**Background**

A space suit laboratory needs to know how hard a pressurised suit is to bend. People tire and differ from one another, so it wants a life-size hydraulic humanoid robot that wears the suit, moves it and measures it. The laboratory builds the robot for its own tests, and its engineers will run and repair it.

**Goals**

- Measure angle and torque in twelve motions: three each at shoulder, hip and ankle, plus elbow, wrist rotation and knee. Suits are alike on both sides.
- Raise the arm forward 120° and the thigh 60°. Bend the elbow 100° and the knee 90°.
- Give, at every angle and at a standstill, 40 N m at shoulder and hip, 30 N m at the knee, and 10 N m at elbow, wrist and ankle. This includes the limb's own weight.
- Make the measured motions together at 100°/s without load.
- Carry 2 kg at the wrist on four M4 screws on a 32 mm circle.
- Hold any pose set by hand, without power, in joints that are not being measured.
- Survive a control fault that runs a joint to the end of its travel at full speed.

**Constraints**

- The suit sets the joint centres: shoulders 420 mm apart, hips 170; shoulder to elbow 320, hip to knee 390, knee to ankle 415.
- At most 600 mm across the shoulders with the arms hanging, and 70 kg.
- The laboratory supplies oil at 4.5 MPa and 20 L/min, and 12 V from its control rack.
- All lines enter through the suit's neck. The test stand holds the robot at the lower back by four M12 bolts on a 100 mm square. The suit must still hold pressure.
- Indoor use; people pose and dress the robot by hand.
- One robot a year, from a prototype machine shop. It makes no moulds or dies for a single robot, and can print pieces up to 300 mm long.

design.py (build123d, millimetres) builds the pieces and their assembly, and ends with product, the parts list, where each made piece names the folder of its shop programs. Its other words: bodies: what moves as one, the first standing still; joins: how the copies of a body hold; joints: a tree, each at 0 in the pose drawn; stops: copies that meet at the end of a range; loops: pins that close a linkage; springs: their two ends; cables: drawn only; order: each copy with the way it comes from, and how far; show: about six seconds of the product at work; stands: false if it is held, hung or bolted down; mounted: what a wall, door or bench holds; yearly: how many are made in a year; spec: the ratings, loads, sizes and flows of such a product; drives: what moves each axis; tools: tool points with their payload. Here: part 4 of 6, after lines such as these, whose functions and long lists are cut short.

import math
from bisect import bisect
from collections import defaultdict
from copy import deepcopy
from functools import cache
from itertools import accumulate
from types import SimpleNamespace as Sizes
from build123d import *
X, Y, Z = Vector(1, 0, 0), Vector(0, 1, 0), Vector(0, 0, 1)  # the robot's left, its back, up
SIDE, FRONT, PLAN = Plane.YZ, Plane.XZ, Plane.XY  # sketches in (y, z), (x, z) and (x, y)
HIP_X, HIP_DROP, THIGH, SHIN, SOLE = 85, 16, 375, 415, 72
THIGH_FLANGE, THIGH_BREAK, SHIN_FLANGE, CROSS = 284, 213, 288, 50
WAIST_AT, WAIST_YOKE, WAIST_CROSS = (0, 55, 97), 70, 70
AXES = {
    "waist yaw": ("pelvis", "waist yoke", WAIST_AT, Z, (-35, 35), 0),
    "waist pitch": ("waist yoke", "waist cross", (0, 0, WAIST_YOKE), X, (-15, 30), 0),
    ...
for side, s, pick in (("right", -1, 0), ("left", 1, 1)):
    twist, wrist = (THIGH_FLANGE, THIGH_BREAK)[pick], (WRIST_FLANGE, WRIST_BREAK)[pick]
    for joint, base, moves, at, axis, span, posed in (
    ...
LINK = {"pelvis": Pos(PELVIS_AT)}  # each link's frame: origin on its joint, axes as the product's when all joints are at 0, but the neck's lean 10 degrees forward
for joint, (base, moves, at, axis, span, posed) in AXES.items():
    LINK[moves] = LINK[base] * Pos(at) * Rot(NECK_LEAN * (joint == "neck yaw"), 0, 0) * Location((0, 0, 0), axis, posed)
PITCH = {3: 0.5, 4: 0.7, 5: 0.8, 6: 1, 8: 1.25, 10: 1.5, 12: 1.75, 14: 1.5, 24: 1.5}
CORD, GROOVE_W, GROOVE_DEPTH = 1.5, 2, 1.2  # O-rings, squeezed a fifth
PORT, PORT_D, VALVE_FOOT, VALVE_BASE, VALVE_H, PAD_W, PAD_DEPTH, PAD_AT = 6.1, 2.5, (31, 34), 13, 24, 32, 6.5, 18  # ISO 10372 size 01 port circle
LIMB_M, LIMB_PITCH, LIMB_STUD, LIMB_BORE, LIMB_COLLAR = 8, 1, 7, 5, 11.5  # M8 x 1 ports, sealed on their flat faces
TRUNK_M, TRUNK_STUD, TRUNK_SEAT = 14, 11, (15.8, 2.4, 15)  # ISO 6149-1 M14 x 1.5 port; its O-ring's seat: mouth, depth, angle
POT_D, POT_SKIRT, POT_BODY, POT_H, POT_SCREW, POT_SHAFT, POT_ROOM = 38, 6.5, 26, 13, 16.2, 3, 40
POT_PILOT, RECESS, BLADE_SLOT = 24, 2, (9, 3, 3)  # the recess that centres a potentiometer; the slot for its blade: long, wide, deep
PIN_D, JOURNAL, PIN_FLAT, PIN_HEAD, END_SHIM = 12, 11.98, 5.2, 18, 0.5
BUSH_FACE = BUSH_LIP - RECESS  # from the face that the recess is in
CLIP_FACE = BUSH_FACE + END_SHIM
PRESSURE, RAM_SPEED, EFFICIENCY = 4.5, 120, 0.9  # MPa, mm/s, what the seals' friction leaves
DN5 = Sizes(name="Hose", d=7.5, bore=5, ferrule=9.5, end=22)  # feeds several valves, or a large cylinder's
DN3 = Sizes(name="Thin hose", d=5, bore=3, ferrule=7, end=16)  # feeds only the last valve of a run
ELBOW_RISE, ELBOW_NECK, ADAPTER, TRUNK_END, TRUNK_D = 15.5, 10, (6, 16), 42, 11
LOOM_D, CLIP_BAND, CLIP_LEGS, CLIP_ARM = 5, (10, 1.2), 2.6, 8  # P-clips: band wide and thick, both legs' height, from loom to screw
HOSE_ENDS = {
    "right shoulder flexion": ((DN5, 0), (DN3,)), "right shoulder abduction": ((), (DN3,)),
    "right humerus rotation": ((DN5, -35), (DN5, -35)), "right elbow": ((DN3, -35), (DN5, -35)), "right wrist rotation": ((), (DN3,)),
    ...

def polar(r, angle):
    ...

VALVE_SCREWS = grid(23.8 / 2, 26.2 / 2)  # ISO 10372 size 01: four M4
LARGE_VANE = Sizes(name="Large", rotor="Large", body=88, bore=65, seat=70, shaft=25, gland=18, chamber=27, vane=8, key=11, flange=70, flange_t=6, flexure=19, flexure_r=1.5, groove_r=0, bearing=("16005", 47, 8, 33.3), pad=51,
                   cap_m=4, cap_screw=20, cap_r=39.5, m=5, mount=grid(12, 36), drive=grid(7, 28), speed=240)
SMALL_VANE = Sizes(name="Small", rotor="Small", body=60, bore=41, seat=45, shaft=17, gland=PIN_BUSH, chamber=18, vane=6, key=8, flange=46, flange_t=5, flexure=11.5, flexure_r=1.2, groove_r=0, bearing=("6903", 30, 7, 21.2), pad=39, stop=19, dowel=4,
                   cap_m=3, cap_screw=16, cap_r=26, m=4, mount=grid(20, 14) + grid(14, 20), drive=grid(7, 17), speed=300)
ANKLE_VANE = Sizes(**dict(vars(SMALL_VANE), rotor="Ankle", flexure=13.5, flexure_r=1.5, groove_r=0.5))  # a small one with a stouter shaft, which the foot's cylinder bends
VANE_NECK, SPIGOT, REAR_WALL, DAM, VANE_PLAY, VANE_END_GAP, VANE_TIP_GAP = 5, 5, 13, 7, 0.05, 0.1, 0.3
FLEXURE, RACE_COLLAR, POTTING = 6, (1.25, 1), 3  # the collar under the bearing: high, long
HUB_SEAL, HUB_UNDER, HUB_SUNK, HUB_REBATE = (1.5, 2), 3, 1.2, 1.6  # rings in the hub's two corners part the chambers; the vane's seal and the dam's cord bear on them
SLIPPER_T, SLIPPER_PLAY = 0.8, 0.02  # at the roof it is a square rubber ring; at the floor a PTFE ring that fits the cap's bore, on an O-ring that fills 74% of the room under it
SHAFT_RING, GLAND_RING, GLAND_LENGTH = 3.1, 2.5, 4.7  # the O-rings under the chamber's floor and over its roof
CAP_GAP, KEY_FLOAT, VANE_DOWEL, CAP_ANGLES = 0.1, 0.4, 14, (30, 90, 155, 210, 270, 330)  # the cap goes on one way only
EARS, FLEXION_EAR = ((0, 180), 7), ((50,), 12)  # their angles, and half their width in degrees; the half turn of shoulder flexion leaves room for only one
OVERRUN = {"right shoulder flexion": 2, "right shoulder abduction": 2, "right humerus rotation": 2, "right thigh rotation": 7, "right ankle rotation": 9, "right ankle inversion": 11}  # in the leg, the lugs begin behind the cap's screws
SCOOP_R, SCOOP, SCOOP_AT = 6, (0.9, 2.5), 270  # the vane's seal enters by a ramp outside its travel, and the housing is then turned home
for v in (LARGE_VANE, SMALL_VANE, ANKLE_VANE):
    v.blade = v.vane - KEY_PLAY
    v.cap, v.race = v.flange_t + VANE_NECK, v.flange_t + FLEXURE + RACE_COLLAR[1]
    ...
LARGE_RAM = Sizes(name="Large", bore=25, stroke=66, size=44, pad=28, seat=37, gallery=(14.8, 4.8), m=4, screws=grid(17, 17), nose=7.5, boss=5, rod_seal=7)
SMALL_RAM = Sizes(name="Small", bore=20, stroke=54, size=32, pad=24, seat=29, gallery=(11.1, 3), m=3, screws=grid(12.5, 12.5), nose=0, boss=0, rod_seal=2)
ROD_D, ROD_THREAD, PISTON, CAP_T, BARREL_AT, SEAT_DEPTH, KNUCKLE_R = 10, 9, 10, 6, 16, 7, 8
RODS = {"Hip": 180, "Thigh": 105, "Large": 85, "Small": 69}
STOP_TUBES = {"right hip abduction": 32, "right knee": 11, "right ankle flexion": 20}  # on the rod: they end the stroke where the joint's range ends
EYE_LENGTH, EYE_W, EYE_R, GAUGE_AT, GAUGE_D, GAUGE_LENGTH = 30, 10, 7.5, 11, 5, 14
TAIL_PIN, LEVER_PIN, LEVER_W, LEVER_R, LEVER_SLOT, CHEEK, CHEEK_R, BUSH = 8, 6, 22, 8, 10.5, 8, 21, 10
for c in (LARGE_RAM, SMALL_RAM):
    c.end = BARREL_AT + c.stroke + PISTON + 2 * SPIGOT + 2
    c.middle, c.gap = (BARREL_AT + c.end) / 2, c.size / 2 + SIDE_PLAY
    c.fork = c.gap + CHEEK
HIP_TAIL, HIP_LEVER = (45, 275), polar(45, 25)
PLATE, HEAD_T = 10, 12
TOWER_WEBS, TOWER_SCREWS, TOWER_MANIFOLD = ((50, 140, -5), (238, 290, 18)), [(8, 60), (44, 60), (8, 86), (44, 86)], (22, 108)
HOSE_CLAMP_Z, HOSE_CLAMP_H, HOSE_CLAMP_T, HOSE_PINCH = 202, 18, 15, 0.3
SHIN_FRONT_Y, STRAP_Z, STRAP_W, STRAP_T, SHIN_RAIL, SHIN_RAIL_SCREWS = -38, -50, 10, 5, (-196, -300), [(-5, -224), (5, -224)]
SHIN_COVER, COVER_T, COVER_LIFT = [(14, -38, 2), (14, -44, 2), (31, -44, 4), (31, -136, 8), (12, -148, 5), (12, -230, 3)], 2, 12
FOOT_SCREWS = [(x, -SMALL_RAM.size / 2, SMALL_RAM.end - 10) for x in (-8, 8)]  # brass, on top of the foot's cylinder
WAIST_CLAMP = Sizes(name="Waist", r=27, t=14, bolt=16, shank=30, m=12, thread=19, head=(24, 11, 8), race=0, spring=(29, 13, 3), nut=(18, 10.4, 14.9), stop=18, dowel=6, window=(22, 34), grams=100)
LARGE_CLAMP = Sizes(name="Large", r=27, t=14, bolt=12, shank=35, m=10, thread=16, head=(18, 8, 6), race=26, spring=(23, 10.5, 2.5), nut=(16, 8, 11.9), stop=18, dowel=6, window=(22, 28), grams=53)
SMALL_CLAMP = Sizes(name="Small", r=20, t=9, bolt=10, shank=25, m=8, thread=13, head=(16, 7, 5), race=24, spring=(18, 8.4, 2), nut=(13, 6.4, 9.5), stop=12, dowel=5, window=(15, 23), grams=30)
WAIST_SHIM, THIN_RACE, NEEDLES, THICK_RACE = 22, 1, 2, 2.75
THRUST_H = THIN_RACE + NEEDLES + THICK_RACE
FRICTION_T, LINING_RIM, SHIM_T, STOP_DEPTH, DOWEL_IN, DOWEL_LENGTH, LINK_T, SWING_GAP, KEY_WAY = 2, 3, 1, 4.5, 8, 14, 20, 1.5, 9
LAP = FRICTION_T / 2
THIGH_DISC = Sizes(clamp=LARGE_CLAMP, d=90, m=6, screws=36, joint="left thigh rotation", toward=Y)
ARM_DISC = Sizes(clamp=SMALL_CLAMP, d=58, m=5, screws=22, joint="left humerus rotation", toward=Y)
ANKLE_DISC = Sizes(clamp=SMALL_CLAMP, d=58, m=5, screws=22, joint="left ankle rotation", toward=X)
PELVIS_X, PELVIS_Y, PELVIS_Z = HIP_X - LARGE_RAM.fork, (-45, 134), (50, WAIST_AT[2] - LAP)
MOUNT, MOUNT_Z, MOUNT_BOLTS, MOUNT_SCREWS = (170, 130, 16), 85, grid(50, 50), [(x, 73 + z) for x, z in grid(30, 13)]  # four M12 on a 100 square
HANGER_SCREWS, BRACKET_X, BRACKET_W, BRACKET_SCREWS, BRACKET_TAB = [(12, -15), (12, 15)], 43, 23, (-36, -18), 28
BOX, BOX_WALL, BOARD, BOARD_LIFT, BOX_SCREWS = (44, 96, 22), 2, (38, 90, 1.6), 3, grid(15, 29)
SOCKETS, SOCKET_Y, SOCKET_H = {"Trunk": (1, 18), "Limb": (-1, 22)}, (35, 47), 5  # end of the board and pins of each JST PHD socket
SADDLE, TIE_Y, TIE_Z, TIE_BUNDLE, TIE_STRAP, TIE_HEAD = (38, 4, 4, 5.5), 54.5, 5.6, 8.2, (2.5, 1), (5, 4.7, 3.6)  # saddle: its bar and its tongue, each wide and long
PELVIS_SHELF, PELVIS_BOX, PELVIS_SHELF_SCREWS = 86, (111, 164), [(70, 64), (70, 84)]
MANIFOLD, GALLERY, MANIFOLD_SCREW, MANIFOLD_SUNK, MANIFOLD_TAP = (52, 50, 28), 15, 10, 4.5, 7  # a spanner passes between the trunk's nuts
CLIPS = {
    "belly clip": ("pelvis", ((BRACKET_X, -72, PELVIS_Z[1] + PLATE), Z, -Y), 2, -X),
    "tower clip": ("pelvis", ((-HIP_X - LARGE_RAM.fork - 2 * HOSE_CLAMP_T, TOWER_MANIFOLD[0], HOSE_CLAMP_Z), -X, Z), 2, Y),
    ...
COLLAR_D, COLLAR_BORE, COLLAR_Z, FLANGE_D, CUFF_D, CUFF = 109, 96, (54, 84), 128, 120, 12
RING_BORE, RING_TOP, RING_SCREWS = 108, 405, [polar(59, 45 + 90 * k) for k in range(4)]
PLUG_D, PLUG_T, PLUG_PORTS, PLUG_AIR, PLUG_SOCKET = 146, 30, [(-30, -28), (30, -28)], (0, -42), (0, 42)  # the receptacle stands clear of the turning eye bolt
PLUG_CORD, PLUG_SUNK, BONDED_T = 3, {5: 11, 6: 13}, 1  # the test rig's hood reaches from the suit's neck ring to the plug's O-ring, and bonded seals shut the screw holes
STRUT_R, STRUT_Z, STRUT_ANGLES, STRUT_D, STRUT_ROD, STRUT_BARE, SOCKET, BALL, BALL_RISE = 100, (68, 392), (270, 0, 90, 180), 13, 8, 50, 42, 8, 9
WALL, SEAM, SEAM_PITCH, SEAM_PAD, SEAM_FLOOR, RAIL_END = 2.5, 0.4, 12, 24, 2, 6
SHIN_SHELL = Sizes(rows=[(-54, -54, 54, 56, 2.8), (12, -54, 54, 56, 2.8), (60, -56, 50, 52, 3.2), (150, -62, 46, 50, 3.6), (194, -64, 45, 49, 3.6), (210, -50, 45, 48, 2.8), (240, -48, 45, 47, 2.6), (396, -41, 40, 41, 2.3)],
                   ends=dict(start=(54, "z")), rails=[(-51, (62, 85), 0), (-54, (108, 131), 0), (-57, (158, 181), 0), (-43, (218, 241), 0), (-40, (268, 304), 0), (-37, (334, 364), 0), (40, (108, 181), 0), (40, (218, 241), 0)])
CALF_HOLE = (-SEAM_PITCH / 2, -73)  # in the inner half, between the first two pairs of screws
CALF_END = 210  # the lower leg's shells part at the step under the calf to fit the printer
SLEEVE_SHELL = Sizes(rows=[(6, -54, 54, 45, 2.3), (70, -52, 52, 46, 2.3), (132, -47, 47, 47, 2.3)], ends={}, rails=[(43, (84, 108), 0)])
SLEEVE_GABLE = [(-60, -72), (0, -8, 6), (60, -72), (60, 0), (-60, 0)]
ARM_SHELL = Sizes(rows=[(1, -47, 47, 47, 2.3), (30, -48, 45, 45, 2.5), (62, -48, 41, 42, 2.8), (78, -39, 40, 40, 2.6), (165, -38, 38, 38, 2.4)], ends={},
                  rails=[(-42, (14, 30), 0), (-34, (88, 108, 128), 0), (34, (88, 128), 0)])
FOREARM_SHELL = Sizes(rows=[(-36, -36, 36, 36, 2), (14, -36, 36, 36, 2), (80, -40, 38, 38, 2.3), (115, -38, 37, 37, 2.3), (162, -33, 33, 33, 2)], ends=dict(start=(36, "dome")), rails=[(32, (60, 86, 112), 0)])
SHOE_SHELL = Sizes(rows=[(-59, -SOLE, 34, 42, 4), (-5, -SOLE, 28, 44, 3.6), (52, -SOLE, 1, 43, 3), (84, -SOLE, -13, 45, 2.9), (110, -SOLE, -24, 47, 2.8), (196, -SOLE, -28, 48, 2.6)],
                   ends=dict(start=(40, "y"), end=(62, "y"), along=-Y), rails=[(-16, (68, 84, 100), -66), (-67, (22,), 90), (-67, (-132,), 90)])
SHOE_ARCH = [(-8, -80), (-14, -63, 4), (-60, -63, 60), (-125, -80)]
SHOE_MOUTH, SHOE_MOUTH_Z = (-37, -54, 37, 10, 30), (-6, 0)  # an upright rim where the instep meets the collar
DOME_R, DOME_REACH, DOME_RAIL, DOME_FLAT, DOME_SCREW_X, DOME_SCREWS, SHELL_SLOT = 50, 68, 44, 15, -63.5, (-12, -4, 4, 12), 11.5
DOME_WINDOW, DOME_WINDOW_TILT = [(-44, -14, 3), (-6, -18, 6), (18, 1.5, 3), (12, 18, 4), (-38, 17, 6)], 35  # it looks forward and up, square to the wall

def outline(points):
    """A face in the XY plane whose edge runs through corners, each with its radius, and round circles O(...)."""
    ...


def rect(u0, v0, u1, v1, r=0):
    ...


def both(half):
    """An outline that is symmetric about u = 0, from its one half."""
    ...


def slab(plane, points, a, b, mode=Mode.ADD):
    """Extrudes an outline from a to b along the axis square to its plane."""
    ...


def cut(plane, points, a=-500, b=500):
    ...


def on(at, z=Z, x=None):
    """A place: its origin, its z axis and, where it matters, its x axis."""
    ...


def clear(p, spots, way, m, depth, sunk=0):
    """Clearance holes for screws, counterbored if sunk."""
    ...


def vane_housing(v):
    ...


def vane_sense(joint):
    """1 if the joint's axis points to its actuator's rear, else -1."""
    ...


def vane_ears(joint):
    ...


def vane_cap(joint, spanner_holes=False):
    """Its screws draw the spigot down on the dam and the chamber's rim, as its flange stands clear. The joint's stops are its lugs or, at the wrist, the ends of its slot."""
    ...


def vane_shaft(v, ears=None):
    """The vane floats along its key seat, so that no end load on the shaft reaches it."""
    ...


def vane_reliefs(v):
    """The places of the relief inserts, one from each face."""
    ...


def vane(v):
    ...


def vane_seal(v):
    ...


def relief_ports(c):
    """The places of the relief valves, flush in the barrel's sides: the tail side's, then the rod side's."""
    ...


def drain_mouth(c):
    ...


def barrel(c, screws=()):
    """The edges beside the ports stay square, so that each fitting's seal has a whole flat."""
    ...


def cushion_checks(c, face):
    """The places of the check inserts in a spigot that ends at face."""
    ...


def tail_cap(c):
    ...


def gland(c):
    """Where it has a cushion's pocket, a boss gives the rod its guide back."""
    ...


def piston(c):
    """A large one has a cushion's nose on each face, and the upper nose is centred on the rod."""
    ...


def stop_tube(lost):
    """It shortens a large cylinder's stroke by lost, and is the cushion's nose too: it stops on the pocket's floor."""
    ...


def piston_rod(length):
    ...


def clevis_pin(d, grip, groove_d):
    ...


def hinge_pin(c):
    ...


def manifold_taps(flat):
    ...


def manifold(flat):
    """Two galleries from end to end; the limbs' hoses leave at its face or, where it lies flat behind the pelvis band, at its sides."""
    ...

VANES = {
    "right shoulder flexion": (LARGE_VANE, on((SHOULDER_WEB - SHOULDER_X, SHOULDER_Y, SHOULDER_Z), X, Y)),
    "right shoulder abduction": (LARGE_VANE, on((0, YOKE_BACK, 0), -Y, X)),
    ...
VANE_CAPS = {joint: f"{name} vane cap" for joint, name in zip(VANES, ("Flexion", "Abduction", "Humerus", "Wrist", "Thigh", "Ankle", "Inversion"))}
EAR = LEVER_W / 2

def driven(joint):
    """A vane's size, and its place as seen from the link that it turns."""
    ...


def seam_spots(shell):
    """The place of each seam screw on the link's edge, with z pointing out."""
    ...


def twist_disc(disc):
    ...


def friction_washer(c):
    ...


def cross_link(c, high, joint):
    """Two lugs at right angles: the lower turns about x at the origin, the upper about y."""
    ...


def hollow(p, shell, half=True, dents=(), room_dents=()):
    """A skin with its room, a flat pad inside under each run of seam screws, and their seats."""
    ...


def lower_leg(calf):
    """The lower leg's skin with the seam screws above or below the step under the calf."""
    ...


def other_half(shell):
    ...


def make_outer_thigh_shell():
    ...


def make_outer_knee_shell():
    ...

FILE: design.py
@cache
def make_outer_calf_shell():
    with BuildPart() as p:
        hollow(p, lower_leg(calf=True))
        cut(SIDE, rect(-42, -34, 80, 80), -SHELL_SLOT, SHELL_SLOT)
        cut(SIDE, rect(-100, -SHIN, 100, SEAM - CALF_END))
    return p.part


@cache
def make_outer_shin_shell():
    with BuildPart() as p:
        hollow(p, lower_leg(calf=False))
        cut(SIDE, rect(-100, -CALF_END, 100, 100))
    return p.part


@cache
def make_inner_shoe():
    arch = Solid.extrude(Pos(-70, 0, 0) * (SIDE * outline(SHOE_ARCH)), X * 140)
    with BuildPart() as p:
        hollow(p, SHOE_SHELL, dents=[arch], room_dents=[Pos(0, WALL, WALL + 0.5) * arch])
        cut(SIDE, rect(-100, -1, 100, 60))  # the collar
        cut(PLAN, rect(*SHOE_MOUTH), *SHOE_MOUTH_Z)
    return p.part


def make_shoulder_dome():
    r = DOME_R - WALL
    with BuildPart() as p:
        revolve(outline([(-DOME_REACH, r), (-DOME_REACH, DOME_R), (DOME_R, DOME_R, DOME_R), (DOME_R, 0), (r, 0), (r, r, r)]).rotate(Axis.X, -90), Axis.X)
        for s in (-1, 1):
            slab(SIDE, [(s * y, z) for z, y in both([(DOME_FLAT + 1, DOME_RAIL), (DOME_FLAT + 1, r - 1.5), (0, r + 1.5)])], -DOME_REACH, DOME_SCREW_X + RAIL_END)
        cut(FRONT, rect(-100, -100, 100, SMALL_CLAMP.r + 2), -SHELL_SLOT, SHELL_SLOT)
        with BuildSketch(FRONT.rotated((-DOME_WINDOW_TILT, 0, 0))):
            add(outline(DOME_WINDOW))
        extrude(amount=DOME_R + 1, mode=Mode.SUBTRACT)
        for s in (-1, 1):
            clear(p, [(DOME_SCREW_X, s * (DOME_R + 1), z) for z in DOME_SCREWS], Y * -s, 3, 8, sunk=DOME_R + 1 - DOME_RAIL - SEAM_FLOOR)
    return p.part


def make_shoulder_sleeve():
    with BuildPart() as p:
        hollow(p, SLEEVE_SHELL, half=False)
        cut(FRONT, SLEEVE_GABLE)
    return p.part


@cache
def make_outer_arm_shell():
    with BuildPart() as p:
        hollow(p, ARM_SHELL)
        cut(FRONT, rect(-4, -160, 4, -145, 3), -60, 0)
    return p.part


@cache
def make_outer_forearm_shell():
    biceps = Rot(AXES["left elbow"][4][1], 0, 0) * Solid.extrude(Pos(0, 0, 19) * outline(rect(-42, -41, 42, 41, 28)), Z * 120)
    with BuildPart() as p:
        hollow(p, FOREARM_SHELL)
        add(biceps & Solid.make_box(100, 100, 150, Plane((-50, -60, -164))), mode=Mode.SUBTRACT)  # room for the upper arm at full bend
        cut(SIDE, rect(-60, -20, SMALL_CLAMP.r + 3, 60), -SHELL_SLOT, SHELL_SLOT)
    return p.part


# ================================================================ pieces that come in sizes or hands
def make_large_vane_housing():
    return vane_housing(LARGE_VANE)


def make_flexion_vane_cap():
    return vane_cap("right shoulder flexion")


def make_abduction_vane_cap():
    return vane_cap("right shoulder abduction")


def make_humerus_vane_cap():
    return vane_cap("right humerus rotation")


def make_wrist_vane_cap():
    return vane_cap("right wrist rotation", spanner_holes=True)


def make_thigh_vane_cap():
    return vane_cap("right thigh rotation")


def make_ankle_vane_cap():
    """It serves rotation and inversion, which stop at the same angle."""
    return vane_cap("right ankle rotation")


def make_large_vane_shaft():
    return vane_shaft(LARGE_VANE, EARS)


def make_flexion_vane_shaft():
    return vane_shaft(LARGE_VANE, FLEXION_EAR)


def make_large_vane():
    return vane(LARGE_VANE)


def make_large_vane_seal():
    return vane_seal(LARGE_VANE)

def make_large_barrel():
    return barrel(LARGE_RAM)


def make_large_tail_cap():
    return tail_cap(LARGE_RAM)


def make_large_gland():
    return gland(LARGE_RAM)


def make_large_piston():
    return piston(LARGE_RAM)


def make_large_hinge_pin():
    return hinge_pin(LARGE_RAM)


def make_large_tail_pin():
    return clevis_pin(TAIL_PIN, 2 * LARGE_RAM.fork, 6)


def make_large_friction_washer():
    return friction_washer(LARGE_CLAMP)


def make_small_vane_housing():
    return vane_housing(SMALL_VANE)


def make_small_vane_shaft():
    return vane_shaft(SMALL_VANE)


def make_ankle_vane_shaft():
    return vane_shaft(ANKLE_VANE, EARS)


def make_small_vane():
    return vane(SMALL_VANE)


def make_small_vane_seal():
    return vane_seal(SMALL_VANE)


def make_small_barrel():
    return barrel(SMALL_RAM, FOOT_SCREWS)


def make_elbow_barrel():
    return barrel(SMALL_RAM)


def make_small_tail_cap():
    return tail_cap(SMALL_RAM)


def make_small_gland():
    return gland(SMALL_RAM)


def make_small_piston():
    return piston(SMALL_RAM)


def make_small_hinge_pin():
    return hinge_pin(SMALL_RAM)


def make_small_tail_pin():
    return clevis_pin(TAIL_PIN, 2 * SMALL_RAM.fork, 6)


def make_small_friction_washer():
    return friction_washer(SMALL_CLAMP)


def make_waist_friction_washer():
    return friction_washer(WAIST_CLAMP)


def make_hip_rod():
    return piston_rod(RODS["Hip"])


def make_thigh_rod():
    return piston_rod(RODS["Thigh"])


def make_large_rod():
    return piston_rod(RODS["Large"])


def make_small_rod():
    return piston_rod(RODS["Small"])


def make_stop_tube_32():
    return stop_tube(STOP_TUBES["right hip abduction"])


def make_stop_tube_11():
    return stop_tube(STOP_TUBES["right knee"])


def make_hip_manifold():
    return manifold(flat=True)


def make_manifold():
    return manifold(flat=False)


def make_lever_pin():
    return clevis_pin(LEVER_PIN, LEVER_W, 4)


def make_thigh_twist_disc():
    return twist_disc(THIGH_DISC)


def make_arm_twist_disc():
    return twist_disc(ARM_DISC)


def make_ankle_twist_disc():
    return twist_disc(ANKLE_DISC)


def make_waist_cross():
    return cross_link(WAIST_CLAMP, WAIST_CROSS, "waist roll")


def make_cross_link():
    return cross_link(SMALL_CLAMP, CROSS, "neck roll")


def make_inner_thigh_shell():
    return other_half(make_outer_thigh_shell())


def make_inner_knee_shell():
    return other_half(make_outer_knee_shell())


def make_inner_calf_shell():
    with BuildPart() as p:
        add(other_half(make_outer_calf_shell()))
        clear(p, [(CALF_HOLE[0], SHIN_SHELL.rails[0][0] + 1, CALF_HOLE[1])], -Y, 3, 10)
    return p.part


def make_inner_shin_shell():
    return other_half(make_outer_shin_shell())


def make_outer_shoe():
    return other_half(make_inner_shoe())


def make_inner_arm_shell():
    return other_half(make_outer_arm_shell())


def make_inner_forearm_shell():
    return other_half(make_outer_forearm_shell())


# ================================================================ list of pieces
ALLOY, SOFT_ALLOY, SHEET_ALLOY, STAINLESS, BRONZE = "aluminium 7075-T6", "aluminium 6061-T6", "aluminium 5052-H32", "stainless steel 303", "phosphor bronze"
PIECES = {}


def made(material, finish, *names, **more):
    for name in names:
        PIECES[name] = {"folder": name.lower().replace(" ", "_"), "material": material, "finish": finish, **more}


def bought(name, sold_as, material=None, finish=None, grams=None, threads=None):
    PIECES[name] = {k: v for k, v in dict(bought=sold_as, material=material, finish=finish, grams=grams, threads=threads).items() if v}
    return name


def stud(m, z0, z1, male=True):
    return {"male": male, "d": m, "pitch": PITCH[m], "from": [0, 0, z0], "to": [0, 0, z1]}


def sized(*names):
    return [f"{size} {name}" for name in names for size in ("Large", "Small")]


made(ALLOY, "aluminium", "Hip tower", "Hip block", "Thigh frame", "Shin frame", "Ankle bracket", "Ankle block", "Foot frame", "Toe pad", "Shoulder bracket", "Arm yoke", "Upper arm frame", "Forearm block",
     "Wrist stem", "Wrist disc", "Hip manifold", "Manifold", "Large barrel", "Elbow barrel", *VANE_CAPS.values(), *sized("tail cap"))
made(ALLOY, "#6a6052 anodised aluminium", "Knee block", "Small barrel", *sized("vane housing"))
PIECES["Humerus vane housing"] = {**PIECES["Large vane housing"], "finish": "#26242a anodised aluminium"}
PIECES["Inversion vane cap"] = {**PIECES["Ankle vane cap"]}
made(SOFT_ALLOY, "aluminium", "Band bracket", "Pelvis shelf", "Chest shelf", "Neck seat", "Sternum", "Neck collar", "Neck ring", "Neck plug", "Neck post", "Plug post", "Shoulder drum",
     "Left shoulder block", "Left arm head", "Left upper arm link", "Left forearm link", "Left thigh link", "Left knee link", "Left shin link", "Seam strip", "Ankle yoke", "Left foot link", "Hose clamp", "Hose guard", "Drum bar", "Knee cover")
made("steel C45", "nickel steel", "Pelvis block", "Mount plate", "Waist yoke", "Waist cross", "Spine")
made("structural steel S355", "nickel steel", "Chest side")
made(SOFT_ALLOY, "#3c3a3c anodised aluminium", "Wrist stub")
made(SHEET_ALLOY, "brushed aluminium", "Pelvis band", "Rear band", "Chest plate", "Back plate", "Shin strap", "Shin rail", "Shin cover", "Drum rail", "Shoulder hood")
made(STAINLESS, "stainless steel", "Cross link", "Hip hanger", "Left hip block", "Thigh twist disc", "Arm twist disc", "Ankle twist disc", *sized("hinge pin"))
made(STAINLESS, "stainless steel", "Strut post", threads=[stud(6, -9, -2)])
made("alloy steel 42CrMo4", "nickel steel", "Load link", "Lever pin", "Flexion vane shaft", "Ankle vane shaft", *sized("vane shaft", "tail pin"))
made(BRONZE, "bronze", *sized("vane", "gland"), "Stop tube 32", "Stop tube 11")
for c in (LARGE_RAM, SMALL_RAM):
    made(BRONZE, "bronze", f"{c.name} piston", threads=[stud(6, -c.nose, PISTON, False)])
for name, length in RODS.items():
    made("alloy steel 42CrMo4", "chrome", f"{name} rod", threads=[stud(6, -ROD_THREAD, -2), stud(6, length + 2, length + ROD_THREAD)])
PIECES["Load link"]["threads"] = [stud(6, -EYE_LENGTH, ROD_THREAD + 1.5 - EYE_LENGTH, False)]
for name, z in zip(("Neck collar", "Neck ring"), STRUT_Z):
    PIECES[name]["threads"] = [{**stud(6, 0, 0, False), "from": [*polar(FLANGE_D / 2 - 1, a), z], "to": [*polar(RING_BORE / 2, a), z]} for a in STRUT_ANGLES]
made("rubber NBR", "black rubber", *sized("vane seal"))
made("phenolic laminate", "#6b4526 plastic", "Waist friction washer", *sized("friction washer"))
made("PA12", "#ddd5c4 paint", "Shoulder guard", "Shoulder dome", "Shoulder sleeve", *(f"{hand} {name}" for name in ("thigh shell", "knee shell", "calf shell", "shin shell", "shoe", "arm shell", "forearm shell") for hand in ("Outer", "Inner")))
made("PA12", "black plastic", "Board cover")
made("FR4", "green", "Board")

POT = "conductive-plastic servo potentiometer 5k, 340 deg, flange 38, pilot 24, sprung blade shaft, lead with keyed plug"
STRUT = "stainless oil damper strut 8/13, stroke 90, length 324, M6 ends"
BALL_JOINT = "angle ball joint DIN 71802, ball 8, M6"
bought("Potentiometer", POT, "aluminium", "#c9c0ae paint", 20)
bought("Potentiometer wiper", POT, "stainless steel", "stainless steel", 5)
bought("Servo valve", "miniature two-stage four-way servo valve, ISO 10372 size 01, 7 L/min, 210 bar, coil 10 mA, with port O-rings and keyed plug", "stainless steel", "stainless steel", 92)
bought("Flanged bush", "flanged composite bush 12 x 14 x 7, flange 20", "steel", "bronze", 3)
bought("End shim", "shim ring 12 x 18 x 0.5, steel, DIN 988", "steel", "steel")  # chosen from 0.2 to 0.8 thick, to leave 0.05 of end float
bought("Circlip", "shaft circlip DIN 471 12 x 1, groove 11.5 x 1.1", "spring steel", "blackened spring steel", 0.5)
bought("Cable tie", "cable tie 2.5 x 100, nylon, 80 N", "PA66", "black plastic", 0.3)
bought("Cuff tie", "cable tie 4.8 x 500, nylon, 220 N", "PA66", "black plastic", 3)
PIECES["Circlip"]["flexible"] = PIECES["Cable tie"]["flexible"] = PIECES["Cuff tie"]["flexible"] = True
bought("Tail clip", "DIN6799 6")
bought("Lever clip", "DIN6799 4")
bought("Set screw", "ISO4026 M5x8")
bought("Tail bush", "wrapped composite bush 8 x 10 x 10", "steel", "bronze", 2)
bought("Eye bush", "wrapped composite bush 6 x 8 x 10", "steel", "bronze", 1.6)
bought("Link gauge", "strain gauge bridge 350 ohm, potted plug 5, lead with keyed plug", "epoxy", "black plastic", 0.4)
LIMB_THREAD, TRUNK_THREAD = {**stud(LIMB_M, -LIMB_STUD, 0), "pitch": LIMB_PITCH}, stud(TRUNK_M, -TRUNK_STUD, -3)
bought("Thin hose end", "crimped hose end DN3, swivel M8 x 1 stud with seal, 100 bar", "stainless steel", "stainless steel", 7, [LIMB_THREAD])
for hose in (DN5, DN3):
    bought(f"{hose.name} elbow", f"crimped banjo hose end DN{hose.bore}, with M8 x 1 hollow socket screw and seals, 100 bar", "stainless steel", "stainless steel", 18, [LIMB_THREAD])
bought("Port plug", "socket screw plug M8 x 1 with seal, 400 bar", "stainless steel", "stainless steel", 4, [LIMB_THREAD])
bought("Trunk adapter", "stud adapter ISO 8434-1 8L, 24 deg cone, M14 x 1.5 stud ISO 6149 with seal, 315 bar", "zinc steel", "zinc steel", 30, [TRUNK_THREAD, stud(TRUNK_M, *ADAPTER)])
bought("Trunk hose end", "crimped hose end DN6, sealing cone with swivel union nut M14 x 1.5, ISO 8434-1 8L, 210 bar", "zinc steel", "zinc steel", 36, [stud(TRUNK_M, ADAPTER[0] + 2, ADAPTER[1], False)])
bought("Trunk plug", "screw plug M14 x 1.5 ISO 6149 with seal, 400 bar", "zinc steel", "zinc steel", 20, [TRUNK_THREAD])
bought("Supply coupling", "flat-face hydraulic coupling nipple ISO 16028 size 6, M14 x 1.5 stud ISO 6149 with seal, 250 bar", "zinc steel", "zinc steel", 60, [TRUNK_THREAD])
bought("Air coupling", "air coupling nipple DN7, M14 x 1.5 stud ISO 6149 with seal, 16 bar", "zinc steel", "zinc steel", 28, [TRUNK_THREAD])
for d in (LOOM_D, 2 * LOOM_D):
    PIECES[bought(f"P clip {d}", f"nylon P-clip {d}, 10 wide, for M4", "PA66", "black plastic", 0.1 * d)]["flexible"] = True
for m in PLUG_SUNK:
    bought(f"Bonded seal M{m}", f"bonded sealing washer M{m}, steel with NBR lip, {m + 4} x {BONDED_T}", "steel", "zinc steel", 0.3)
bought("Signal receptacle", "sealed circular connector, 79 pins, keyed, with O-ring, M24 x 1.5 panel thread, 60 V 3 A", "aluminium", "black paint", 45, [stud(24, -PLUG_T, 0)])
bought("Eye bolt", "eye bolt DIN580 M12, 340 kg, steel C15E, zinc-plated", "forged steel C15E", "zinc steel", 163, [stud(12, -20, 0)])
bought("Ball stud", BALL_JOINT, "zinc steel", "zinc steel", 6, [stud(6, -8, 0)])
bought("Ball socket", BALL_JOINT, "zinc steel", "zinc steel", 30, [stud(6, SOCKET, SOCKET - 10, False)])
bought("Strut tube", STRUT, "stainless steel", "stainless steel", 90, [stud(6, STRUT_Z[1] - STRUT_Z[0] - SOCKET, STRUT_Z[1] - STRUT_Z[0] - SOCKET + 8)])
bought("Strut rod", STRUT, "steel", "blackened steel", 70, [stud(6, SOCKET - 8, SOCKET)])
bought("Bellows", "dip-moulded round bellows, cuffs 119, outside 160, 7 folds, 196 long", "rubber CR", "black rubber")
for name, (_, pins) in SOCKETS.items():
    bought(f"{name} socket", f"keyed board socket JST S{pins}B-PHDSS with plug PHDR-{pins}VS, 3 A", "PA66 and tinned brass", "white plastic", 2)
bought("Stop tube 20", "aluminium spacer 10.1 x 14 x 20", "aluminium", "aluminium", 4)
bought("Relief valve", "screw-in direct-acting relief insert M8 x 1, soft nose seal, opens at 60 bar, 70 bar at 4 L/min, 350 bar", "stainless steel", "stainless steel", 4, [LIMB_THREAD])
bought("Vane relief", "press-in expanding relief insert 5.5 x 7.5, opens at 55 bar, 70 bar at 3 L/min, 280 bar", "stainless steel", "stainless steel", 1)
bought("Cushion check", "press-in expanding check valve insert 2.5 x 5.7, opens at 0.4 bar, 1.3 L/min at 10 bar, 280 bar", "stainless steel", "stainless steel", 0.2)
bought("Drain plug", "ball expander plug 4 x 4, 350 bar", "stainless steel", "stainless steel", 0.3)
bought("Brass screw M3x5", "ISO7380 M3x5", "brass", "brass")
bought("Long cover spacer", f"aluminium spacer 3.2 x 6 x {STRAP_T + COVER_LIFT}", "aluminium", "aluminium", 1)
bought("Board spacer", "aluminium spacer 3.2 x 6 x 3", "aluminium", "aluminium", 0.2)
bought("Cover spacer", f"aluminium spacer 3.2 x 6 x {COVER_LIFT}", "aluminium", "aluminium", 0.7)
for part, grams in (("outer", 38), ("inner", 22)):
    bought(f"Large bearing {part}", "deep groove ball bearing 16005, 25 x 47 x 8", "bearing steel", "steel", grams)
    bought(f"Small bearing {part}", f"BEARING {SMALL_VANE.bearing[0]}")
for v in (LARGE_VANE, SMALL_VANE):
    bought(f"{v.name} hub seal", f"square-section seal ring {v.shaft - HUB_UNDER} x 1.5 x 2, NBR 90", "rubber NBR", "black rubber", 0.2)
    bought(f"{v.name} hub slipper", f"butt-cut bronze-filled PTFE slipper ring {v.shaft + 2 * VANE_PLAY} x {SLIPPER_T} x {GROOVE_W}", "PTFE", "#6b5a3c plastic", 0.3)
    PIECES[f"{v.name} hub slipper"]["flexible"] = True
    bought(f"{v.name} dam cord", f"NBR seal cord 3 x {v.chamber + (v.bore - v.shaft) // 2}", "rubber NBR", "black rubber", 0.3)
for v in (LARGE_VANE, SMALL_VANE, ANKLE_VANE):
    bought(f"{v.rotor} torque gauge", f"strain gauge torque bridge 350 ohm, potted in resin on a shaft of {v.flexure}, lead with keyed plug", "epoxy resin", "black plastic", 1)
bought("Small vane dowel", f"hardened dowel pin {SMALL_VANE.dowel} m6 x {VANE_DOWEL}, steel, ISO 8734", "hardened steel", "steel")
for c in (WAIST_CLAMP, LARGE_CLAMP, SMALL_CLAMP):
    bought(f"{c.name} clamp bolt", f"fitted socket bolt, ground shank {c.bolt} f9 x {c.shank}, M{c.m}, 12.9", "alloy steel 12.9", "blackened steel", c.grams, [stud(c.m, c.shank, c.shank + c.thread)])
    bought(f"{c.name} spring washer", f"conical spring washer DIN 6796 M{c.m}, drawn flat", "spring steel", "#7a6a58 steel")
    bought(f"{c.name} lock nut", f"full-height nylon-insert lock nut ISO 7040 M{c.m}, class 10", "alloy steel", "blackened steel", threads=[stud(c.m, 0, c.nut[2], False)])
    bought(f"Stop dowel {c.dowel}", f"hardened dowel pin {c.dowel} m6 x {DOWEL_LENGTH}, steel, ISO 8734", "hardened steel", "steel")
bought("Waist shim", f"shim ring {WAIST_CLAMP.bolt} x {WAIST_SHIM} x {SHIM_T}, steel, DIN 988", "steel", "steel")
for c in (LARGE_CLAMP, SMALL_CLAMP):
    for part, grams in (("race", 3), ("cage", 11)):
        bought(f"{c.name} thrust {part}", f"needle thrust bearing AXK {c.bolt}{c.race} with AS and LS races, {c.bolt} x {c.race} x {THRUST_H}, 25 kN static", "bearing steel", "steel", grams)


def cap(m, length):
    return bought(f"Cap screw M{m}x{length}", f"ISO4762 M{m}x{length}")


def button(m, length):
    return bought(f"Button screw M{m}x{length}", f"ISO7380 M{m}x{length}", finish="blackened steel")


def flush(m, length):
    return bought(f"Countersunk screw M{m}x{length}", f"ISO10642 M{m}x{length}", finish="stainless steel")


def seal(bore, cord=CORD):
    return bought(f"O ring {bore:g}", f"ORING {bore:g}x{cord}", "rubber NBR")


# ================================================================ putting it together; every screw in a tapped hole gets a medium threadlocker
PLACES, BODIES = defaultdict(list), defaultdict(list, pelvis=[])
JOINS, JOINTS, STOPS, LOOPS, DRIVES, HOLDS = [], [], [], [], [], {}
SPOTS = {}  # where hoses and leads end: name -> link, place with z pointing out and, where leads leave sideways, the radius
RAMS = {}  # joint -> its cylinder's pins as drawn: the one on the fixed link, the one on the moving link


def put(piece, link, at=Pos()):
    """One more copy of a piece, at a place on a link."""
    PLACES[piece].append(LINK[link] * at)
    BODIES[link].append(copy := f"{piece}-{len(PLACES[piece])}")
    return copy


def point(link, at=(0, 0, 0)):
    return list((LINK[link] * Pos(at)).position)


def heading(link, way, at=Pos()):
    """A direction on a link, exact: a cylinder's linkage closes only if its three pins are parallel."""
    frame = Plane(LINK[link] * at)
    return list(frame.from_local_coords(Vector(way)) - frame.origin)


def seen_from(link, other, at):
    """A place on the other link, in this link's frame."""
    return LINK[link].inverse() * LINK[other] * at


class Bench(list):
    """The steps of an assembly, in order."""

    def bring(self, copies, link, way, travel, at=Pos()):
        self.append({"put": copies, "from": heading(link, way, at), "travel": travel} if self else {"put": copies})
        return copies

    def fit(self, piece, link, at=Pos(), way=Z, travel=60):
        """A copy that comes to its place from the side way of its own axes."""
        return self.bring([put(piece, link, at)], link, way, travel, at)[0]

    def each(self, piece, link, places, travel=None):
        """Screws or fittings that go in side by side, along their own axes."""
        return self.bring([put(piece, link, at) for at in places], link, Z, travel or int(piece.rpartition("x")[2]) + 1, places[0])

    def group(self, name, steps, link, way=Z, travel=80, at=Pos(), path=None):
        self.append({"group": name, "steps": list(steps)})
        self.append({"put": ["@" + name], **({"path": [heading(link, move, at) for move in path]} if path else {"from": heading(link, way, at), "travel": travel})})


def fit_valve(bench, joint, link, face):
    bench.fit("Servo valve", link, face, travel=10)
    bench.each(cap(4, 20), link, [face * Pos(x, y, VALVE_BASE) for x, y in VALVE_SCREWS])
    SPOTS[f"{joint} valve"] = link, face * Pos(0, 0, VALVE_H - 4.4), 11  # the loom branches here to the plugs of valve and sensors; all are drawn as ending on the valve


def fit_ports(bench, link, ports, hose=None, turn=None):
    """Named ports side by side get plugs, a hose's straight ends or, with a turn, its elbows."""
    for name, port in ports.items():
        at = port * Rot(0, 0, turn or 0)
        bench.fit(f"{hose.name} {'end' if turn is None else 'elbow'}" if hose else "Port plug", link, at, travel=20)
        if hose:
            SPOTS[name] = link, at * (Pos(0, 0, hose.end) if turn is None else on((hose.end, 0, ELBOW_RISE), X))


def fit_hose_ends(bench, joint, link, face, across):
    """Pressure and return come in on one side of the pad and go on from the other, or end there in plugs."""
    for s, name, ends in zip((-1, 1), "ab", HOSE_ENDS[joint]):
        fit_ports(bench, link, {f"{joint} {line}{name}": face * on((s * across / 2, y, -PAD_DEPTH), X * s, Z) for line, y in zip("PT", (-PORT, PORT))}, *ends)


def fit_bush(bench, link, face, housing):
    JOINS.append([bench.fit("Flanged bush", link, face * Pos(0, 0, -RECESS), travel=20), housing, "press"])


def fit_circlip(bench, link, face, shaft):
    bench.fit("End shim", link, face * Pos(0, 0, BUSH_FACE), travel=10)
    JOINS.append([bench.fit("Circlip", link, face * Pos(0, 0, CLIP_FACE), travel=10), shaft, "clamp"])


def fit_clip(bench, name, screw=10):
    link, place, looms, run = CLIPS[name]
    at, d = on(*place), looms * LOOM_D
    bench.fit(f"P clip {d}", link, at, travel=20)
    bench.each(cap(4, screw), link, [at * Pos(0, 0, CLIP_LEGS)])
    for k in range(looms):
        SPOTS[f"{name} {k + 1}"] = link, on((at * Pos(-CLIP_ARM - (k + 0.5) * LOOM_D, 0, d / 2 + CLIP_BAND[1])).position, run)


def fit_potentiometer(bench, joint, link, at, shaft_link, shaft_at):
    """It slips on and off; the rack takes its zero with the limb set plumb and square, not at a stop."""
    bench.bring([put("Potentiometer", link, at), put("Potentiometer wiper", shaft_link, shaft_at)], link, Z, 10, at)
    bench.each(button(3, 12), link, [at * Pos(x, 0, POT_SKIRT) for x in (-POT_SCREW, POT_SCREW)])
    SPOTS[f"{joint} angle"] = link, at * Pos(0, 0, POT_H - 2), POT_BODY / 2


def drive(joint, fixed, moving, rated, peak, speed):
    DRIVES.append({"joint": joint, "by": [fixed, moving], "rated": int(rated), "peak": int(peak), "speed": speed, "brake": False})


def fit_vane(bench, joint, grip, length, pattern=slice(4), path=None, drum=None):
    """Builds a vane actuator aside, and screws it by its rear face to a plate grip thick."""
    (v, case), (fixed, moving), rotor, aside, wing, shell = VANES[joint], AXES[joint][:2], driven(joint)[1], Bench(), Bench(), Bench()
    shaft = stop = aside.fit(f"{'Flexion' if vane_ears(joint) is FLEXION_EAR else v.rotor} vane shaft", moving, rotor)
    aside.append({"put": [gauge := put(f"{v.rotor} torque gauge", moving, rotor)], "in_place": "poured"})
    if v is SMALL_VANE:
        JOINS.append([stop := aside.fit("Small vane dowel", moving, rotor * Pos(-v.stop, 0, 0), -Z, 20), shaft, "press"])
    outer, inner = aside.bring([put(f"{v.name} bearing outer", fixed, case * Pos(0, 0, v.race)), put(f"{v.name} bearing inner", moving, rotor * Pos(0, 0, v.race))], fixed, Z, v.rear, case)
    aside.fit(seal(v.shaft - 2.5), moving, rotor * Pos(0, 0, v.floor - SHAFT_RING))
    aside.fit(seal(v.shaft - 4), moving, rotor * Pos(0, 0, v.floor - HUB_SUNK + GROOVE_W / 2))
    aside.fit(f"{v.name} hub slipper", moving, rotor * Pos(0, 0, v.floor - HUB_SUNK))
    lid = aside.fit(VANE_CAPS[joint], fixed, case, travel=v.rear)
    JOINS.extend([[gauge, shaft, "glue"], [outer, lid, "press"], [inner, shaft, "press"]])  # the inner ring is only a push fit, kept on by shoulder and circlip
    STOPS.extend({"joint": joint, "at": end + way * OVERRUN.get(joint, 0) - AXES[joint][5], "between": [stop, lid]} for end, way in zip(AXES[joint][4], (-1, 1)))
    aside.fit(seal(v.seat - 2.5), fixed, case * Pos(0, 0, v.mouth + SPIGOT / 2))
    aside.fit(f"{v.name} hub seal", moving, rotor * Pos(0, 0, v.roof - HUB_REBATE))
    aside.fit(seal(v.gland - 2.5), moving, rotor * Pos(0, 0, v.roof + GLAND_RING))
    blade = wing.fit(f"{v.name} vane", moving, rotor)
    JOINS.extend([wing.fit("Vane relief", moving, rotor * at, travel=10), blade, "press"] for at in vane_reliefs(v))
    wing.fit(f"{v.name} vane seal", moving, rotor, Y, 10)
    aside.group(f"{joint} vane", wing, moving, -X, 60, rotor)
    housing = shell.fit(f"{drum or v.name} vane housing", fixed, case)
    shell.fit(f"{v.name} dam cord", fixed, case, -Z)
    aside.group(f"{joint} housing", shell, fixed, Z, 60, case)
    aside[-1]["turn"] = {"at": point(fixed, case.position), "axis": heading(fixed, Z, case), "angle": 180 + vane_sense(joint) * AXES[joint][5] - SCOOP_AT}
    aside.each(cap(v.cap_m, v.cap_screw), fixed, [case * on((x, y, v.cap), -Z) for x, y in v.cap_screws])
    fit_bush(aside, fixed, case * Pos(0, 0, v.rear), housing)
    fit_circlip(aside, moving, rotor * Pos(0, 0, v.rear), shaft)
    fit_potentiometer(aside, joint, fixed, case * Pos(0, 0, v.rear), moving, rotor * Pos(0, 0, v.rear))
    pad = case * on((v.pad, 0, v.mouth + PAD_AT), X, Y)
    fit_valve(aside, joint, fixed, pad)
    fit_hose_ends(aside, joint, fixed, pad, PAD_W)
    bench.group(f"{joint} actuator", aside, fixed, -Z, 70, case, path)
    bench.each(cap(v.m, length), fixed, [case * Pos(x, y, v.rear + grip) for x, y in v.mount[pattern]])
    SPOTS[f"{joint} load"] = moving, rotor * Pos(0, 0, v.flange_t + VANE_NECK / 2), v.flexure / 2 + POTTING
    torque = PRESSURE * v.chamber * (v.bore**2 - v.shaft**2) / 8000
    drive(joint, housing, shaft, EFFICIENCY * torque, torque, v.speed)


def screw_to_flange(bench, joint, grip, length):
    v, rotor = driven(joint)
    bench.each(cap(v.m, length), AXES[joint][1], [rotor * on((x, y, -grip), -Z) for x, y in v.drive])


def fit_hinge(bench, joint, c, fork, fork_link, out, screw):
    """Bushes, pin, set screw and potentiometer of a joint that a cylinder works."""
    tongue_link = next(link for link in AXES[joint][:2] if link != fork_link)
    centre = lambda link: Vector(AXES[joint][2] if link == AXES[joint][0] else (0, 0, 0))
    axis = on(centre(tongue_link), out, screw)
    for s in (-1, 1):
        fit_bush(bench, fork_link, on(centre(fork_link) + out * (s * c.fork), out * s), fork)
    pin = bench.fit(f"{c.name} hinge pin", tongue_link, axis, -Z, 2 * c.fork + 8)
    fit_circlip(bench, tongue_link, axis * Pos(0, 0, c.fork), pin)
    bench.fit("Set screw", tongue_link, axis * on((PIN_FLAT + 8, 0, c.size / 3), X), travel=13)
    fit_potentiometer(bench, joint, fork_link, on(centre(fork_link) + out * c.fork, out, Z), tongue_link, axis * Pos(0, 0, c.fork))


def fit_cylinder(bench, joint, c, rod, fork_link, tail, lever, valve, pins, way=-Y, barrel_name=None, pulls=False):
    """Builds a cylinder aside and pins it between a fork and its tongue's lever; valve and pins: the sides of the valve and of the pins' clips."""
    tongue_link, length = next(link for link in AXES[joint][:2] if link != fork_link), RODS[rod]
    tail, lever = (Vector(at) + Vector(AXES[joint][2] if link == AXES[joint][0] else (0, 0, 0)) for at, link in ((tail, fork_link), (lever, tongue_link)))
    start, end = Vector(point(fork_link, tail)), Vector(point(tongue_link, lever))
    out = (end - start).length - (BARREL_AT + SPIGOT + 1 + PISTON + length + EYE_LENGTH)
    case, ram = f"{joint} barrel", f"{joint} rod"
    LINK[case] = on(start, end - start, Vector(heading(fork_link, valve)).cross(end - start))
    LINK[ram] = LINK[case] * Pos(0, 0, BARREL_AT + SPIGOT + 1 + PISTON + out)
    plunger, front, rear, eye, aside = (Bench() for _ in range(5))
    shaft = plunger.fit(f"{rod} rod", ram)
    moving = plunger.fit(f"{c.name} piston", ram, Pos(0, 0, -PISTON), -Z, 20)
    plunger.fit(seal(c.bore - 2.5), ram, Pos(0, 0, -PISTON / 2), -Z, 15)
    if tube := STOP_TUBES.get(joint, 0):
        JOINS.append([plunger.fit(f"Stop tube {tube}", ram, Pos(0, 0, c.nose), travel=length + 15), shaft, "glue"])
    guide = front.fit(f"{c.name} gland", case)
    JOINS.extend([front.fit("Cushion check", case, on(at, -Z), travel=10), guide, "press"] for at in cushion_checks(c, c.end - SPIGOT))
    front.fit(seal(ROD_D - 0.5), case, Pos(0, 0, c.end + c.rod_seal), travel=15)
    front.fit(seal(c.seat - 2.5), case, Pos(0, 0, c.end - SPIGOT / 2), -Z, 15)
    knuckle = rear.fit(f"{c.name} tail cap", case)
    JOINS.extend([rear.fit("Cushion check", case, on(at), travel=10), knuckle, "press"] for at in cushion_checks(c, BARREL_AT + SPIGOT))
    rear.fit(seal(c.seat - 2.5), case, Pos(0, 0, BARREL_AT + SPIGOT / 2), travel=15)
    JOINS.extend([rear.fit("Tail bush", case, on((s * (c.size / 2 - BUSH), 0, 0), X * s), travel=15), knuckle, "press"] for s in (-1, 1))
    link = eye.fit("Load link", ram, Pos(0, 0, length + EYE_LENGTH))
    JOINS.append([eye.fit("Eye bush", ram, on((-BUSH / 2, 0, length + EYE_LENGTH), X), travel=15), link, "press"])
    JOINS.append([eye.fit("Link gauge", ram, gauge := on((0, 0, length + EYE_LENGTH - GAUGE_AT), -Y), travel=20), link, "glue"])
    JOINS.extend([end_piece, shaft, "glue"] for end_piece in (moving, link))  # thread sealant: locks both, and shuts the way through the piston
    fixed = aside.fit(f"{barrel_name or c.name} barrel", case)
    if reliefs := relief_ports(c):
        JOINS.append([aside.fit("Drain plug", case, drain_mouth(c), travel=10), fixed, "press"])
        JOINS.extend([aside.fit("Relief valve", case, at, travel=25), fixed, "glue"] for at in reliefs)  # thread sealant
    aside.group(f"{joint} piston", plunger, case, Z, 100)
    aside.group(f"{joint} gland", front, case, Z, length + 20)
    aside.each(cap(c.m, 12 + 4 * (c is LARGE_RAM)), case, [Pos(x, y, c.end + CAP_T) for x, y in c.screws])
    aside.group(f"{joint} tail", rear, case, -Z, 20)  # a cap with a cushion is tightened with the piston's nose in its pocket, which centres it
    aside.each(cap(c.m, 12 + 4 * (c is LARGE_RAM)), case, [on((x, y, BARREL_AT - CAP_T), -Z) for x, y in c.screws])
    aside.group(f"{joint} eye", eye, case, Z, 20)
    fit_valve(aside, joint, case, pad := on((0, c.pad, c.middle), Y, X))
    bench.group(f"{joint} cylinder", aside, case, way, 70)
    for pin, clip, link, at, grip in ((f"{c.name} tail pin", "Tail clip", fork_link, tail, c.fork), ("Lever pin", "Lever clip", tongue_link, lever, EAR)):
        bench.fit(pin, link, on(at, pins, valve), -Z, 2 * grip + 4)
        bench.fit(clip, link, on(at + pins * (grip + 0.15), pins, -valve if way == Y else valve), -X, 12)
    fit_hose_ends(bench, joint, case, pad, c.size)
    SPOTS[f"{joint} load"] = ram, gauge * Pos(0, 0, GAUGE_LENGTH / 2)
    JOINTS.extend([{"name": f"{joint} swing", "type": "hinge", "on": fork_link, "moves": case, "at": list(start), "axis": heading(case, X)},
                   {"name": f"{joint} stroke", "type": "slide", "on": case, "moves": ram, "at": list(end), "axis": heading(case, Z), "range": [round(-out - 1, 2), round(c.stroke - tube - out + 1, 2)]}])
    LOOPS.append({"between": [ram, tongue_link], "at": list(end), "axis": heading(case, X)})
    RAMS[joint] = (start, end) if fork_link == AXES[joint][0] else (end, start)
    pull, push = (PRESSURE * math.pi / 4 * area for area in (c.bore**2 - ROD_D**2, c.bore**2))
    drive(f"{joint} stroke", fixed, moving, EFFICIENCY * pull, pull if pulls else push, RAM_SPEED)  # the rating holds both ways, the peak in the way that the joint works


def fit_trunk_ends(bench, link, ports):
    """Adapters go into the ports, and the hoses' union nuts onto them, so that no hose is twisted."""
    for piece in ("Trunk adapter", "Trunk hose end"):
        bench.each(piece, link, ports, TRUNK_STUD + 1)


def fit_manifold(bench, name, link, at, turns, flat=False, last=False):
    """The trunk hoses run through each manifold but the last; turns: of the elbows that feed the limb."""
    aside = Bench()
    aside.fit("Hip manifold" if flat else "Manifold", link, at)
    for s, end in ((1, "in"), (-1, "out")):
        trunk = [at * on((x, s * MANIFOLD[1] / 2, MANIFOLD[2] / 2), Y * s, Z) for x in (-GALLERY, GALLERY)]
        if last and end == "out":
            aside.each("Trunk plug", link, trunk, TRUNK_STUD + 1)
        else:
            fit_trunk_ends(aside, link, trunk)
        SPOTS.update({f"{name} {line} {end}": (link, port * Pos(0, 0, TRUNK_END)) for line, port in zip("PT", trunk)})
    bench.group(name, aside, link, Z, 30, at)
    bench.each(cap(4, 30), link, [at * Pos(0, y, MANIFOLD[2] - MANIFOLD_SUNK) for y in (-MANIFOLD_SCREW, MANIFOLD_SCREW)])
    for line, port, turn in zip(("P1", "T1", "P2", "T2"), manifold_taps(flat), turns):
        fit_ports(bench, link, {f"{name} {line}": at * port}, DN5, turn)


def fit_board(bench, name, link, at):
    bench.each("Board spacer", link, [at * Pos(x, y, 0) for x, y in BOX_SCREWS], 10)
    aside, top = Bench(), at * Pos(0, 0, BOARD_LIFT + BOARD[2])
    board = aside.fit("Board", link, at * Pos(0, 0, BOARD_LIFT))
    for socket, (end, _) in SOCKETS.items():
        JOINS.append([aside.fit(f"{socket} socket", link, top * on((0, 0, 0), Z, X * end), travel=10), board, "solder"])
        SPOTS[f"{name} {socket.lower()}"] = link, top * on((0, end * SOCKET_Y[1], SOCKET_H / 2), Y * end)
        SPOTS[f"{name} {socket.lower()} tie"] = link, top * on((0, end * (TIE_Y + TIE_STRAP[0] / 2), SOCKET_H / 2), -Y)
    bench.group(name, aside, link, Z, 20, at)
    cover = bench.fit("Board cover", link, at, travel=25)
    bench.each(cap(3, 25), link, [at * Pos(x, y, BOX[2] - 1.5) for x, y in BOX_SCREWS])
    ties = [put("Cable tie", link, at * Pos(0, y, TIE_Z)) for y in (-TIE_Y, TIE_Y)]
    bench.append({"put": ties, "in_place": "tied"})
    JOINS.extend([tie, cover, "tie"] for tie in ties)

class Clamp:
    """A posed joint. at: its middle on the moving link, z from the piece with the stop slot to the one with the dowel, x toward the dowel.
    dowel: 1 if the moving link has the dowel; nut: 1 if the nut lies on the dowel's side.
    Bolt and nut go with the link under the nut, and the thrust bearing lies under the head; where the head is bonded, it is the other way round."""

    def __init__(self, joint, c, at, dowel=1, nut=1, bonded=False):
        self.joint, self.c, self.bonded, self.link, self.other = joint, c, bonded, AXES[joint][dowel], AXES[joint][1 - dowel]
        self.at = at if dowel else Pos(AXES[joint][2]) * at
        self.bolt_at = self.at * on((0, 0, 0), Z * nut)
        self.bolt_link, self.race_link = (self.link, self.other)[:: -nut if bonded else nut]

    def fit(self, bench, piece, z, way, travel):
        return bench.fit(f"{self.c.name} {piece}", self.bolt_link, seen_from(self.bolt_link, self.link, self.bolt_at * Pos(0, 0, z)), way, travel)

    def thrust_bearing(self, bench, side):
        at = self.bolt_at * on((0, 0, side * (LAP + self.c.t)), Z * side)
        bench.bring([put(f"{self.c.name} thrust {part}", link, seen_from(link, self.link, at)) for part, link in (("race", self.race_link), ("cage", self.bolt_link))], self.link, Z, 25, at)

    def washer(self, bench, piece):
        """Dowel and friction washer go on the piece that carries them."""
        self.dowel = bench.fit(f"Stop dowel {self.c.dowel}", self.link, self.at * Pos(self.c.stop, 0, LAP + DOWEL_IN - DOWEL_LENGTH), -Z, 15)
        self.lining = bench.fit(f"{self.c.name} friction washer", self.link, self.at, -Z, 15)
        JOINS.extend([[self.dowel, piece, "press"], [self.lining, piece, "glue"]])

    def bolt(self, bench):
        under = -LAP - self.c.t
        if not self.c.race:
            under -= SHIM_T
            self.fit(bench, "shim", under, -Z, 10)
        elif not self.bonded:
            under -= THRUST_H
            self.thrust_bearing(bench, -1)
        self.tip = under + self.c.shank + self.c.thread
        return self.fit(bench, "clamp bolt", under, -Z, 55)

    def tighten(self, bench, slotted, window=None):
        """Spring washer and nut; at a twist joint they come through the link's window, from the side window."""
        face = LAP + self.c.t
        if self.bonded:
            face += THRUST_H
            self.thrust_bearing(bench, 1)
        for piece, z in (("spring washer", face), ("lock nut", face + self.c.spring[2])):
            self.fit(bench, piece, z, Z, self.c.thread + 2)
            if window:
                bench[-1] = {"put": bench[-1]["put"], "path": [heading(self.link, Z * (self.tip - z + 0.3), self.bolt_at), heading(self.link, window * 40)]}
        HOLDS[self.joint] = [self.lining, slotted]
        STOPS.extend({"joint": self.joint, "at": end - AXES[self.joint][5], "between": [self.dowel, slotted]} for end in AXES[self.joint][4])

    def hang(self, bench, piece, slotted, window=None, bolt=True):
        """Brings the piece with the dowel to the one with the slot, and clamps the two."""
        aside = Bench()
        self.washer(aside, copy := aside.fit(piece, self.link))
        bench.group(copy.lower(), aside, self.link, Z, 30, self.at)
        if bolt:
            self.bolt(bench)
        self.tighten(bench, slotted, window)
        return copy

    def take(self, bench, piece, holder, at=Pos()):
        """Brings the piece with the slot to the one with the dowel, and clamps the two."""
        self.washer(bench, holder)
        copy = bench.bring([put(piece, self.other, at)], self.link, -Z, 12, self.at)[0]
        self.bolt(bench)
        self.tighten(bench, copy)
        return copy


def fit_twist(bench, joint, disc, name, piece, window):
    """A twist disc with its bolt is screwed to a link's end, and the next link is clamped under it."""
    clamp, aside, link, at = Clamp(joint, disc.clamp, on((0, 0, 0), -Z, disc.toward)), Bench(), AXES[joint][0], Pos(AXES[joint][2])
    slotted = aside.fit(f"{name} twist disc", link, at)
    clamp.bolt(aside)
    bench.group(f"{joint} disc", aside, link, -Z, 30)
    bench.each(cap(disc.m, 20 if disc is THIGH_DISC else 16), link, [at * on((0, y, LAP + disc.m + 0.5), -Z) for y in (-disc.screws, disc.screws)])
    return clamp.hang(bench, piece, slotted, window, bolt=False)


def fit_shells(bench, name, link, shell, strip=()):
    bench.fit(f"Outer {name}", link, way=X, travel=30)
    if strip:
        bench.fit("Seam strip", link, way=-X, travel=25)
    bench.fit(f"Inner {name}", link, way=-X, travel=30)
    for rail in shell.rails:
        bench.each(button(3, 8), link, [at * Pos(0, 0, SEAM_FLOOR) for at in seam_spots(Sizes(rails=[rail]))])


def pelvis(bench):
    link, top = "pelvis", PELVIS_Z[1]
    bench.fit("Pelvis block", link)
    bench.fit("Mount plate", link, way=Y)
    bench.each(cap(8, 20), link, [on((x, PELVIS_Y[1] + MOUNT[2] - 9, z), Y) for x, z in MOUNT_SCREWS])
    bench.group("left leg", left_leg(), link, -Z)
    bench.each(cap(8, 30), link, [Pos(x, y, top - 28) for x, y in HANGER_SCREWS], 60)
    bench.group("right leg", right_leg(), link, -X)
    bench.each(cap(8, 20), link, [on((-PELVIS_X - CHEEK, y, z), -X) for y, z in TOWER_SCREWS], 80)
    fit_cylinder(bench, "right hip flexion", LARGE_RAM, "Hip", link, (0, *HIP_TAIL), (0, *HIP_LEVER), Y, X, Y)
    fit_manifold(bench, "pelvis manifold", link, on((-HIP_X - LARGE_RAM.fork, *TOWER_MANIFOLD), -X, -Y), (0, 0), flat=True)
    clamp = on((-HIP_X - LARGE_RAM.fork - HOSE_CLAMP_T, TOWER_MANIFOLD[0], HOSE_CLAMP_Z), -X, -Y)
    bench.fit("Hose clamp", link, clamp * Rot(0, 180, 0), -Z, 20)
    bench.fit("Hose clamp", link, clamp, Z, 20)
    SPOTS.update({f"clamp {line} {end}": (link, clamp * on((x, s * HOSE_CLAMP_H / 2, 0), -Y)) for line, x in zip("PT", (-GALLERY, GALLERY)) for end, s in (("in", 1), ("out", -1))})
    fit_clip(bench, "tower clip", 40)
    fit_clip(bench, "hip clip")
    bench.fit("Pelvis shelf", link, way=X)
    bench.each(cap(5, 20), link, [on((PELVIS_X + PLATE, y, z), X) for y, z in PELVIS_SHELF_SCREWS])
    fit_board(bench, "hip board", link, on((PELVIS_BOX[0], PELVIS_SHELF, PELVIS_BOX[1]), -Y))
    fit_board(bench, "shin board", link, on((PELVIS_BOX[0], PELVIS_SHELF + PLATE, PELVIS_BOX[1]), Y, -X))
    for x in (-BRACKET_X, BRACKET_X):
        bench.fit("Band bracket", link, Pos(x, 0, 0))
        bench.each(cap(6, 20), link, [Pos(x, y, top + PLATE) for y in BRACKET_SCREWS])
    fit_clip(bench, "belly clip")
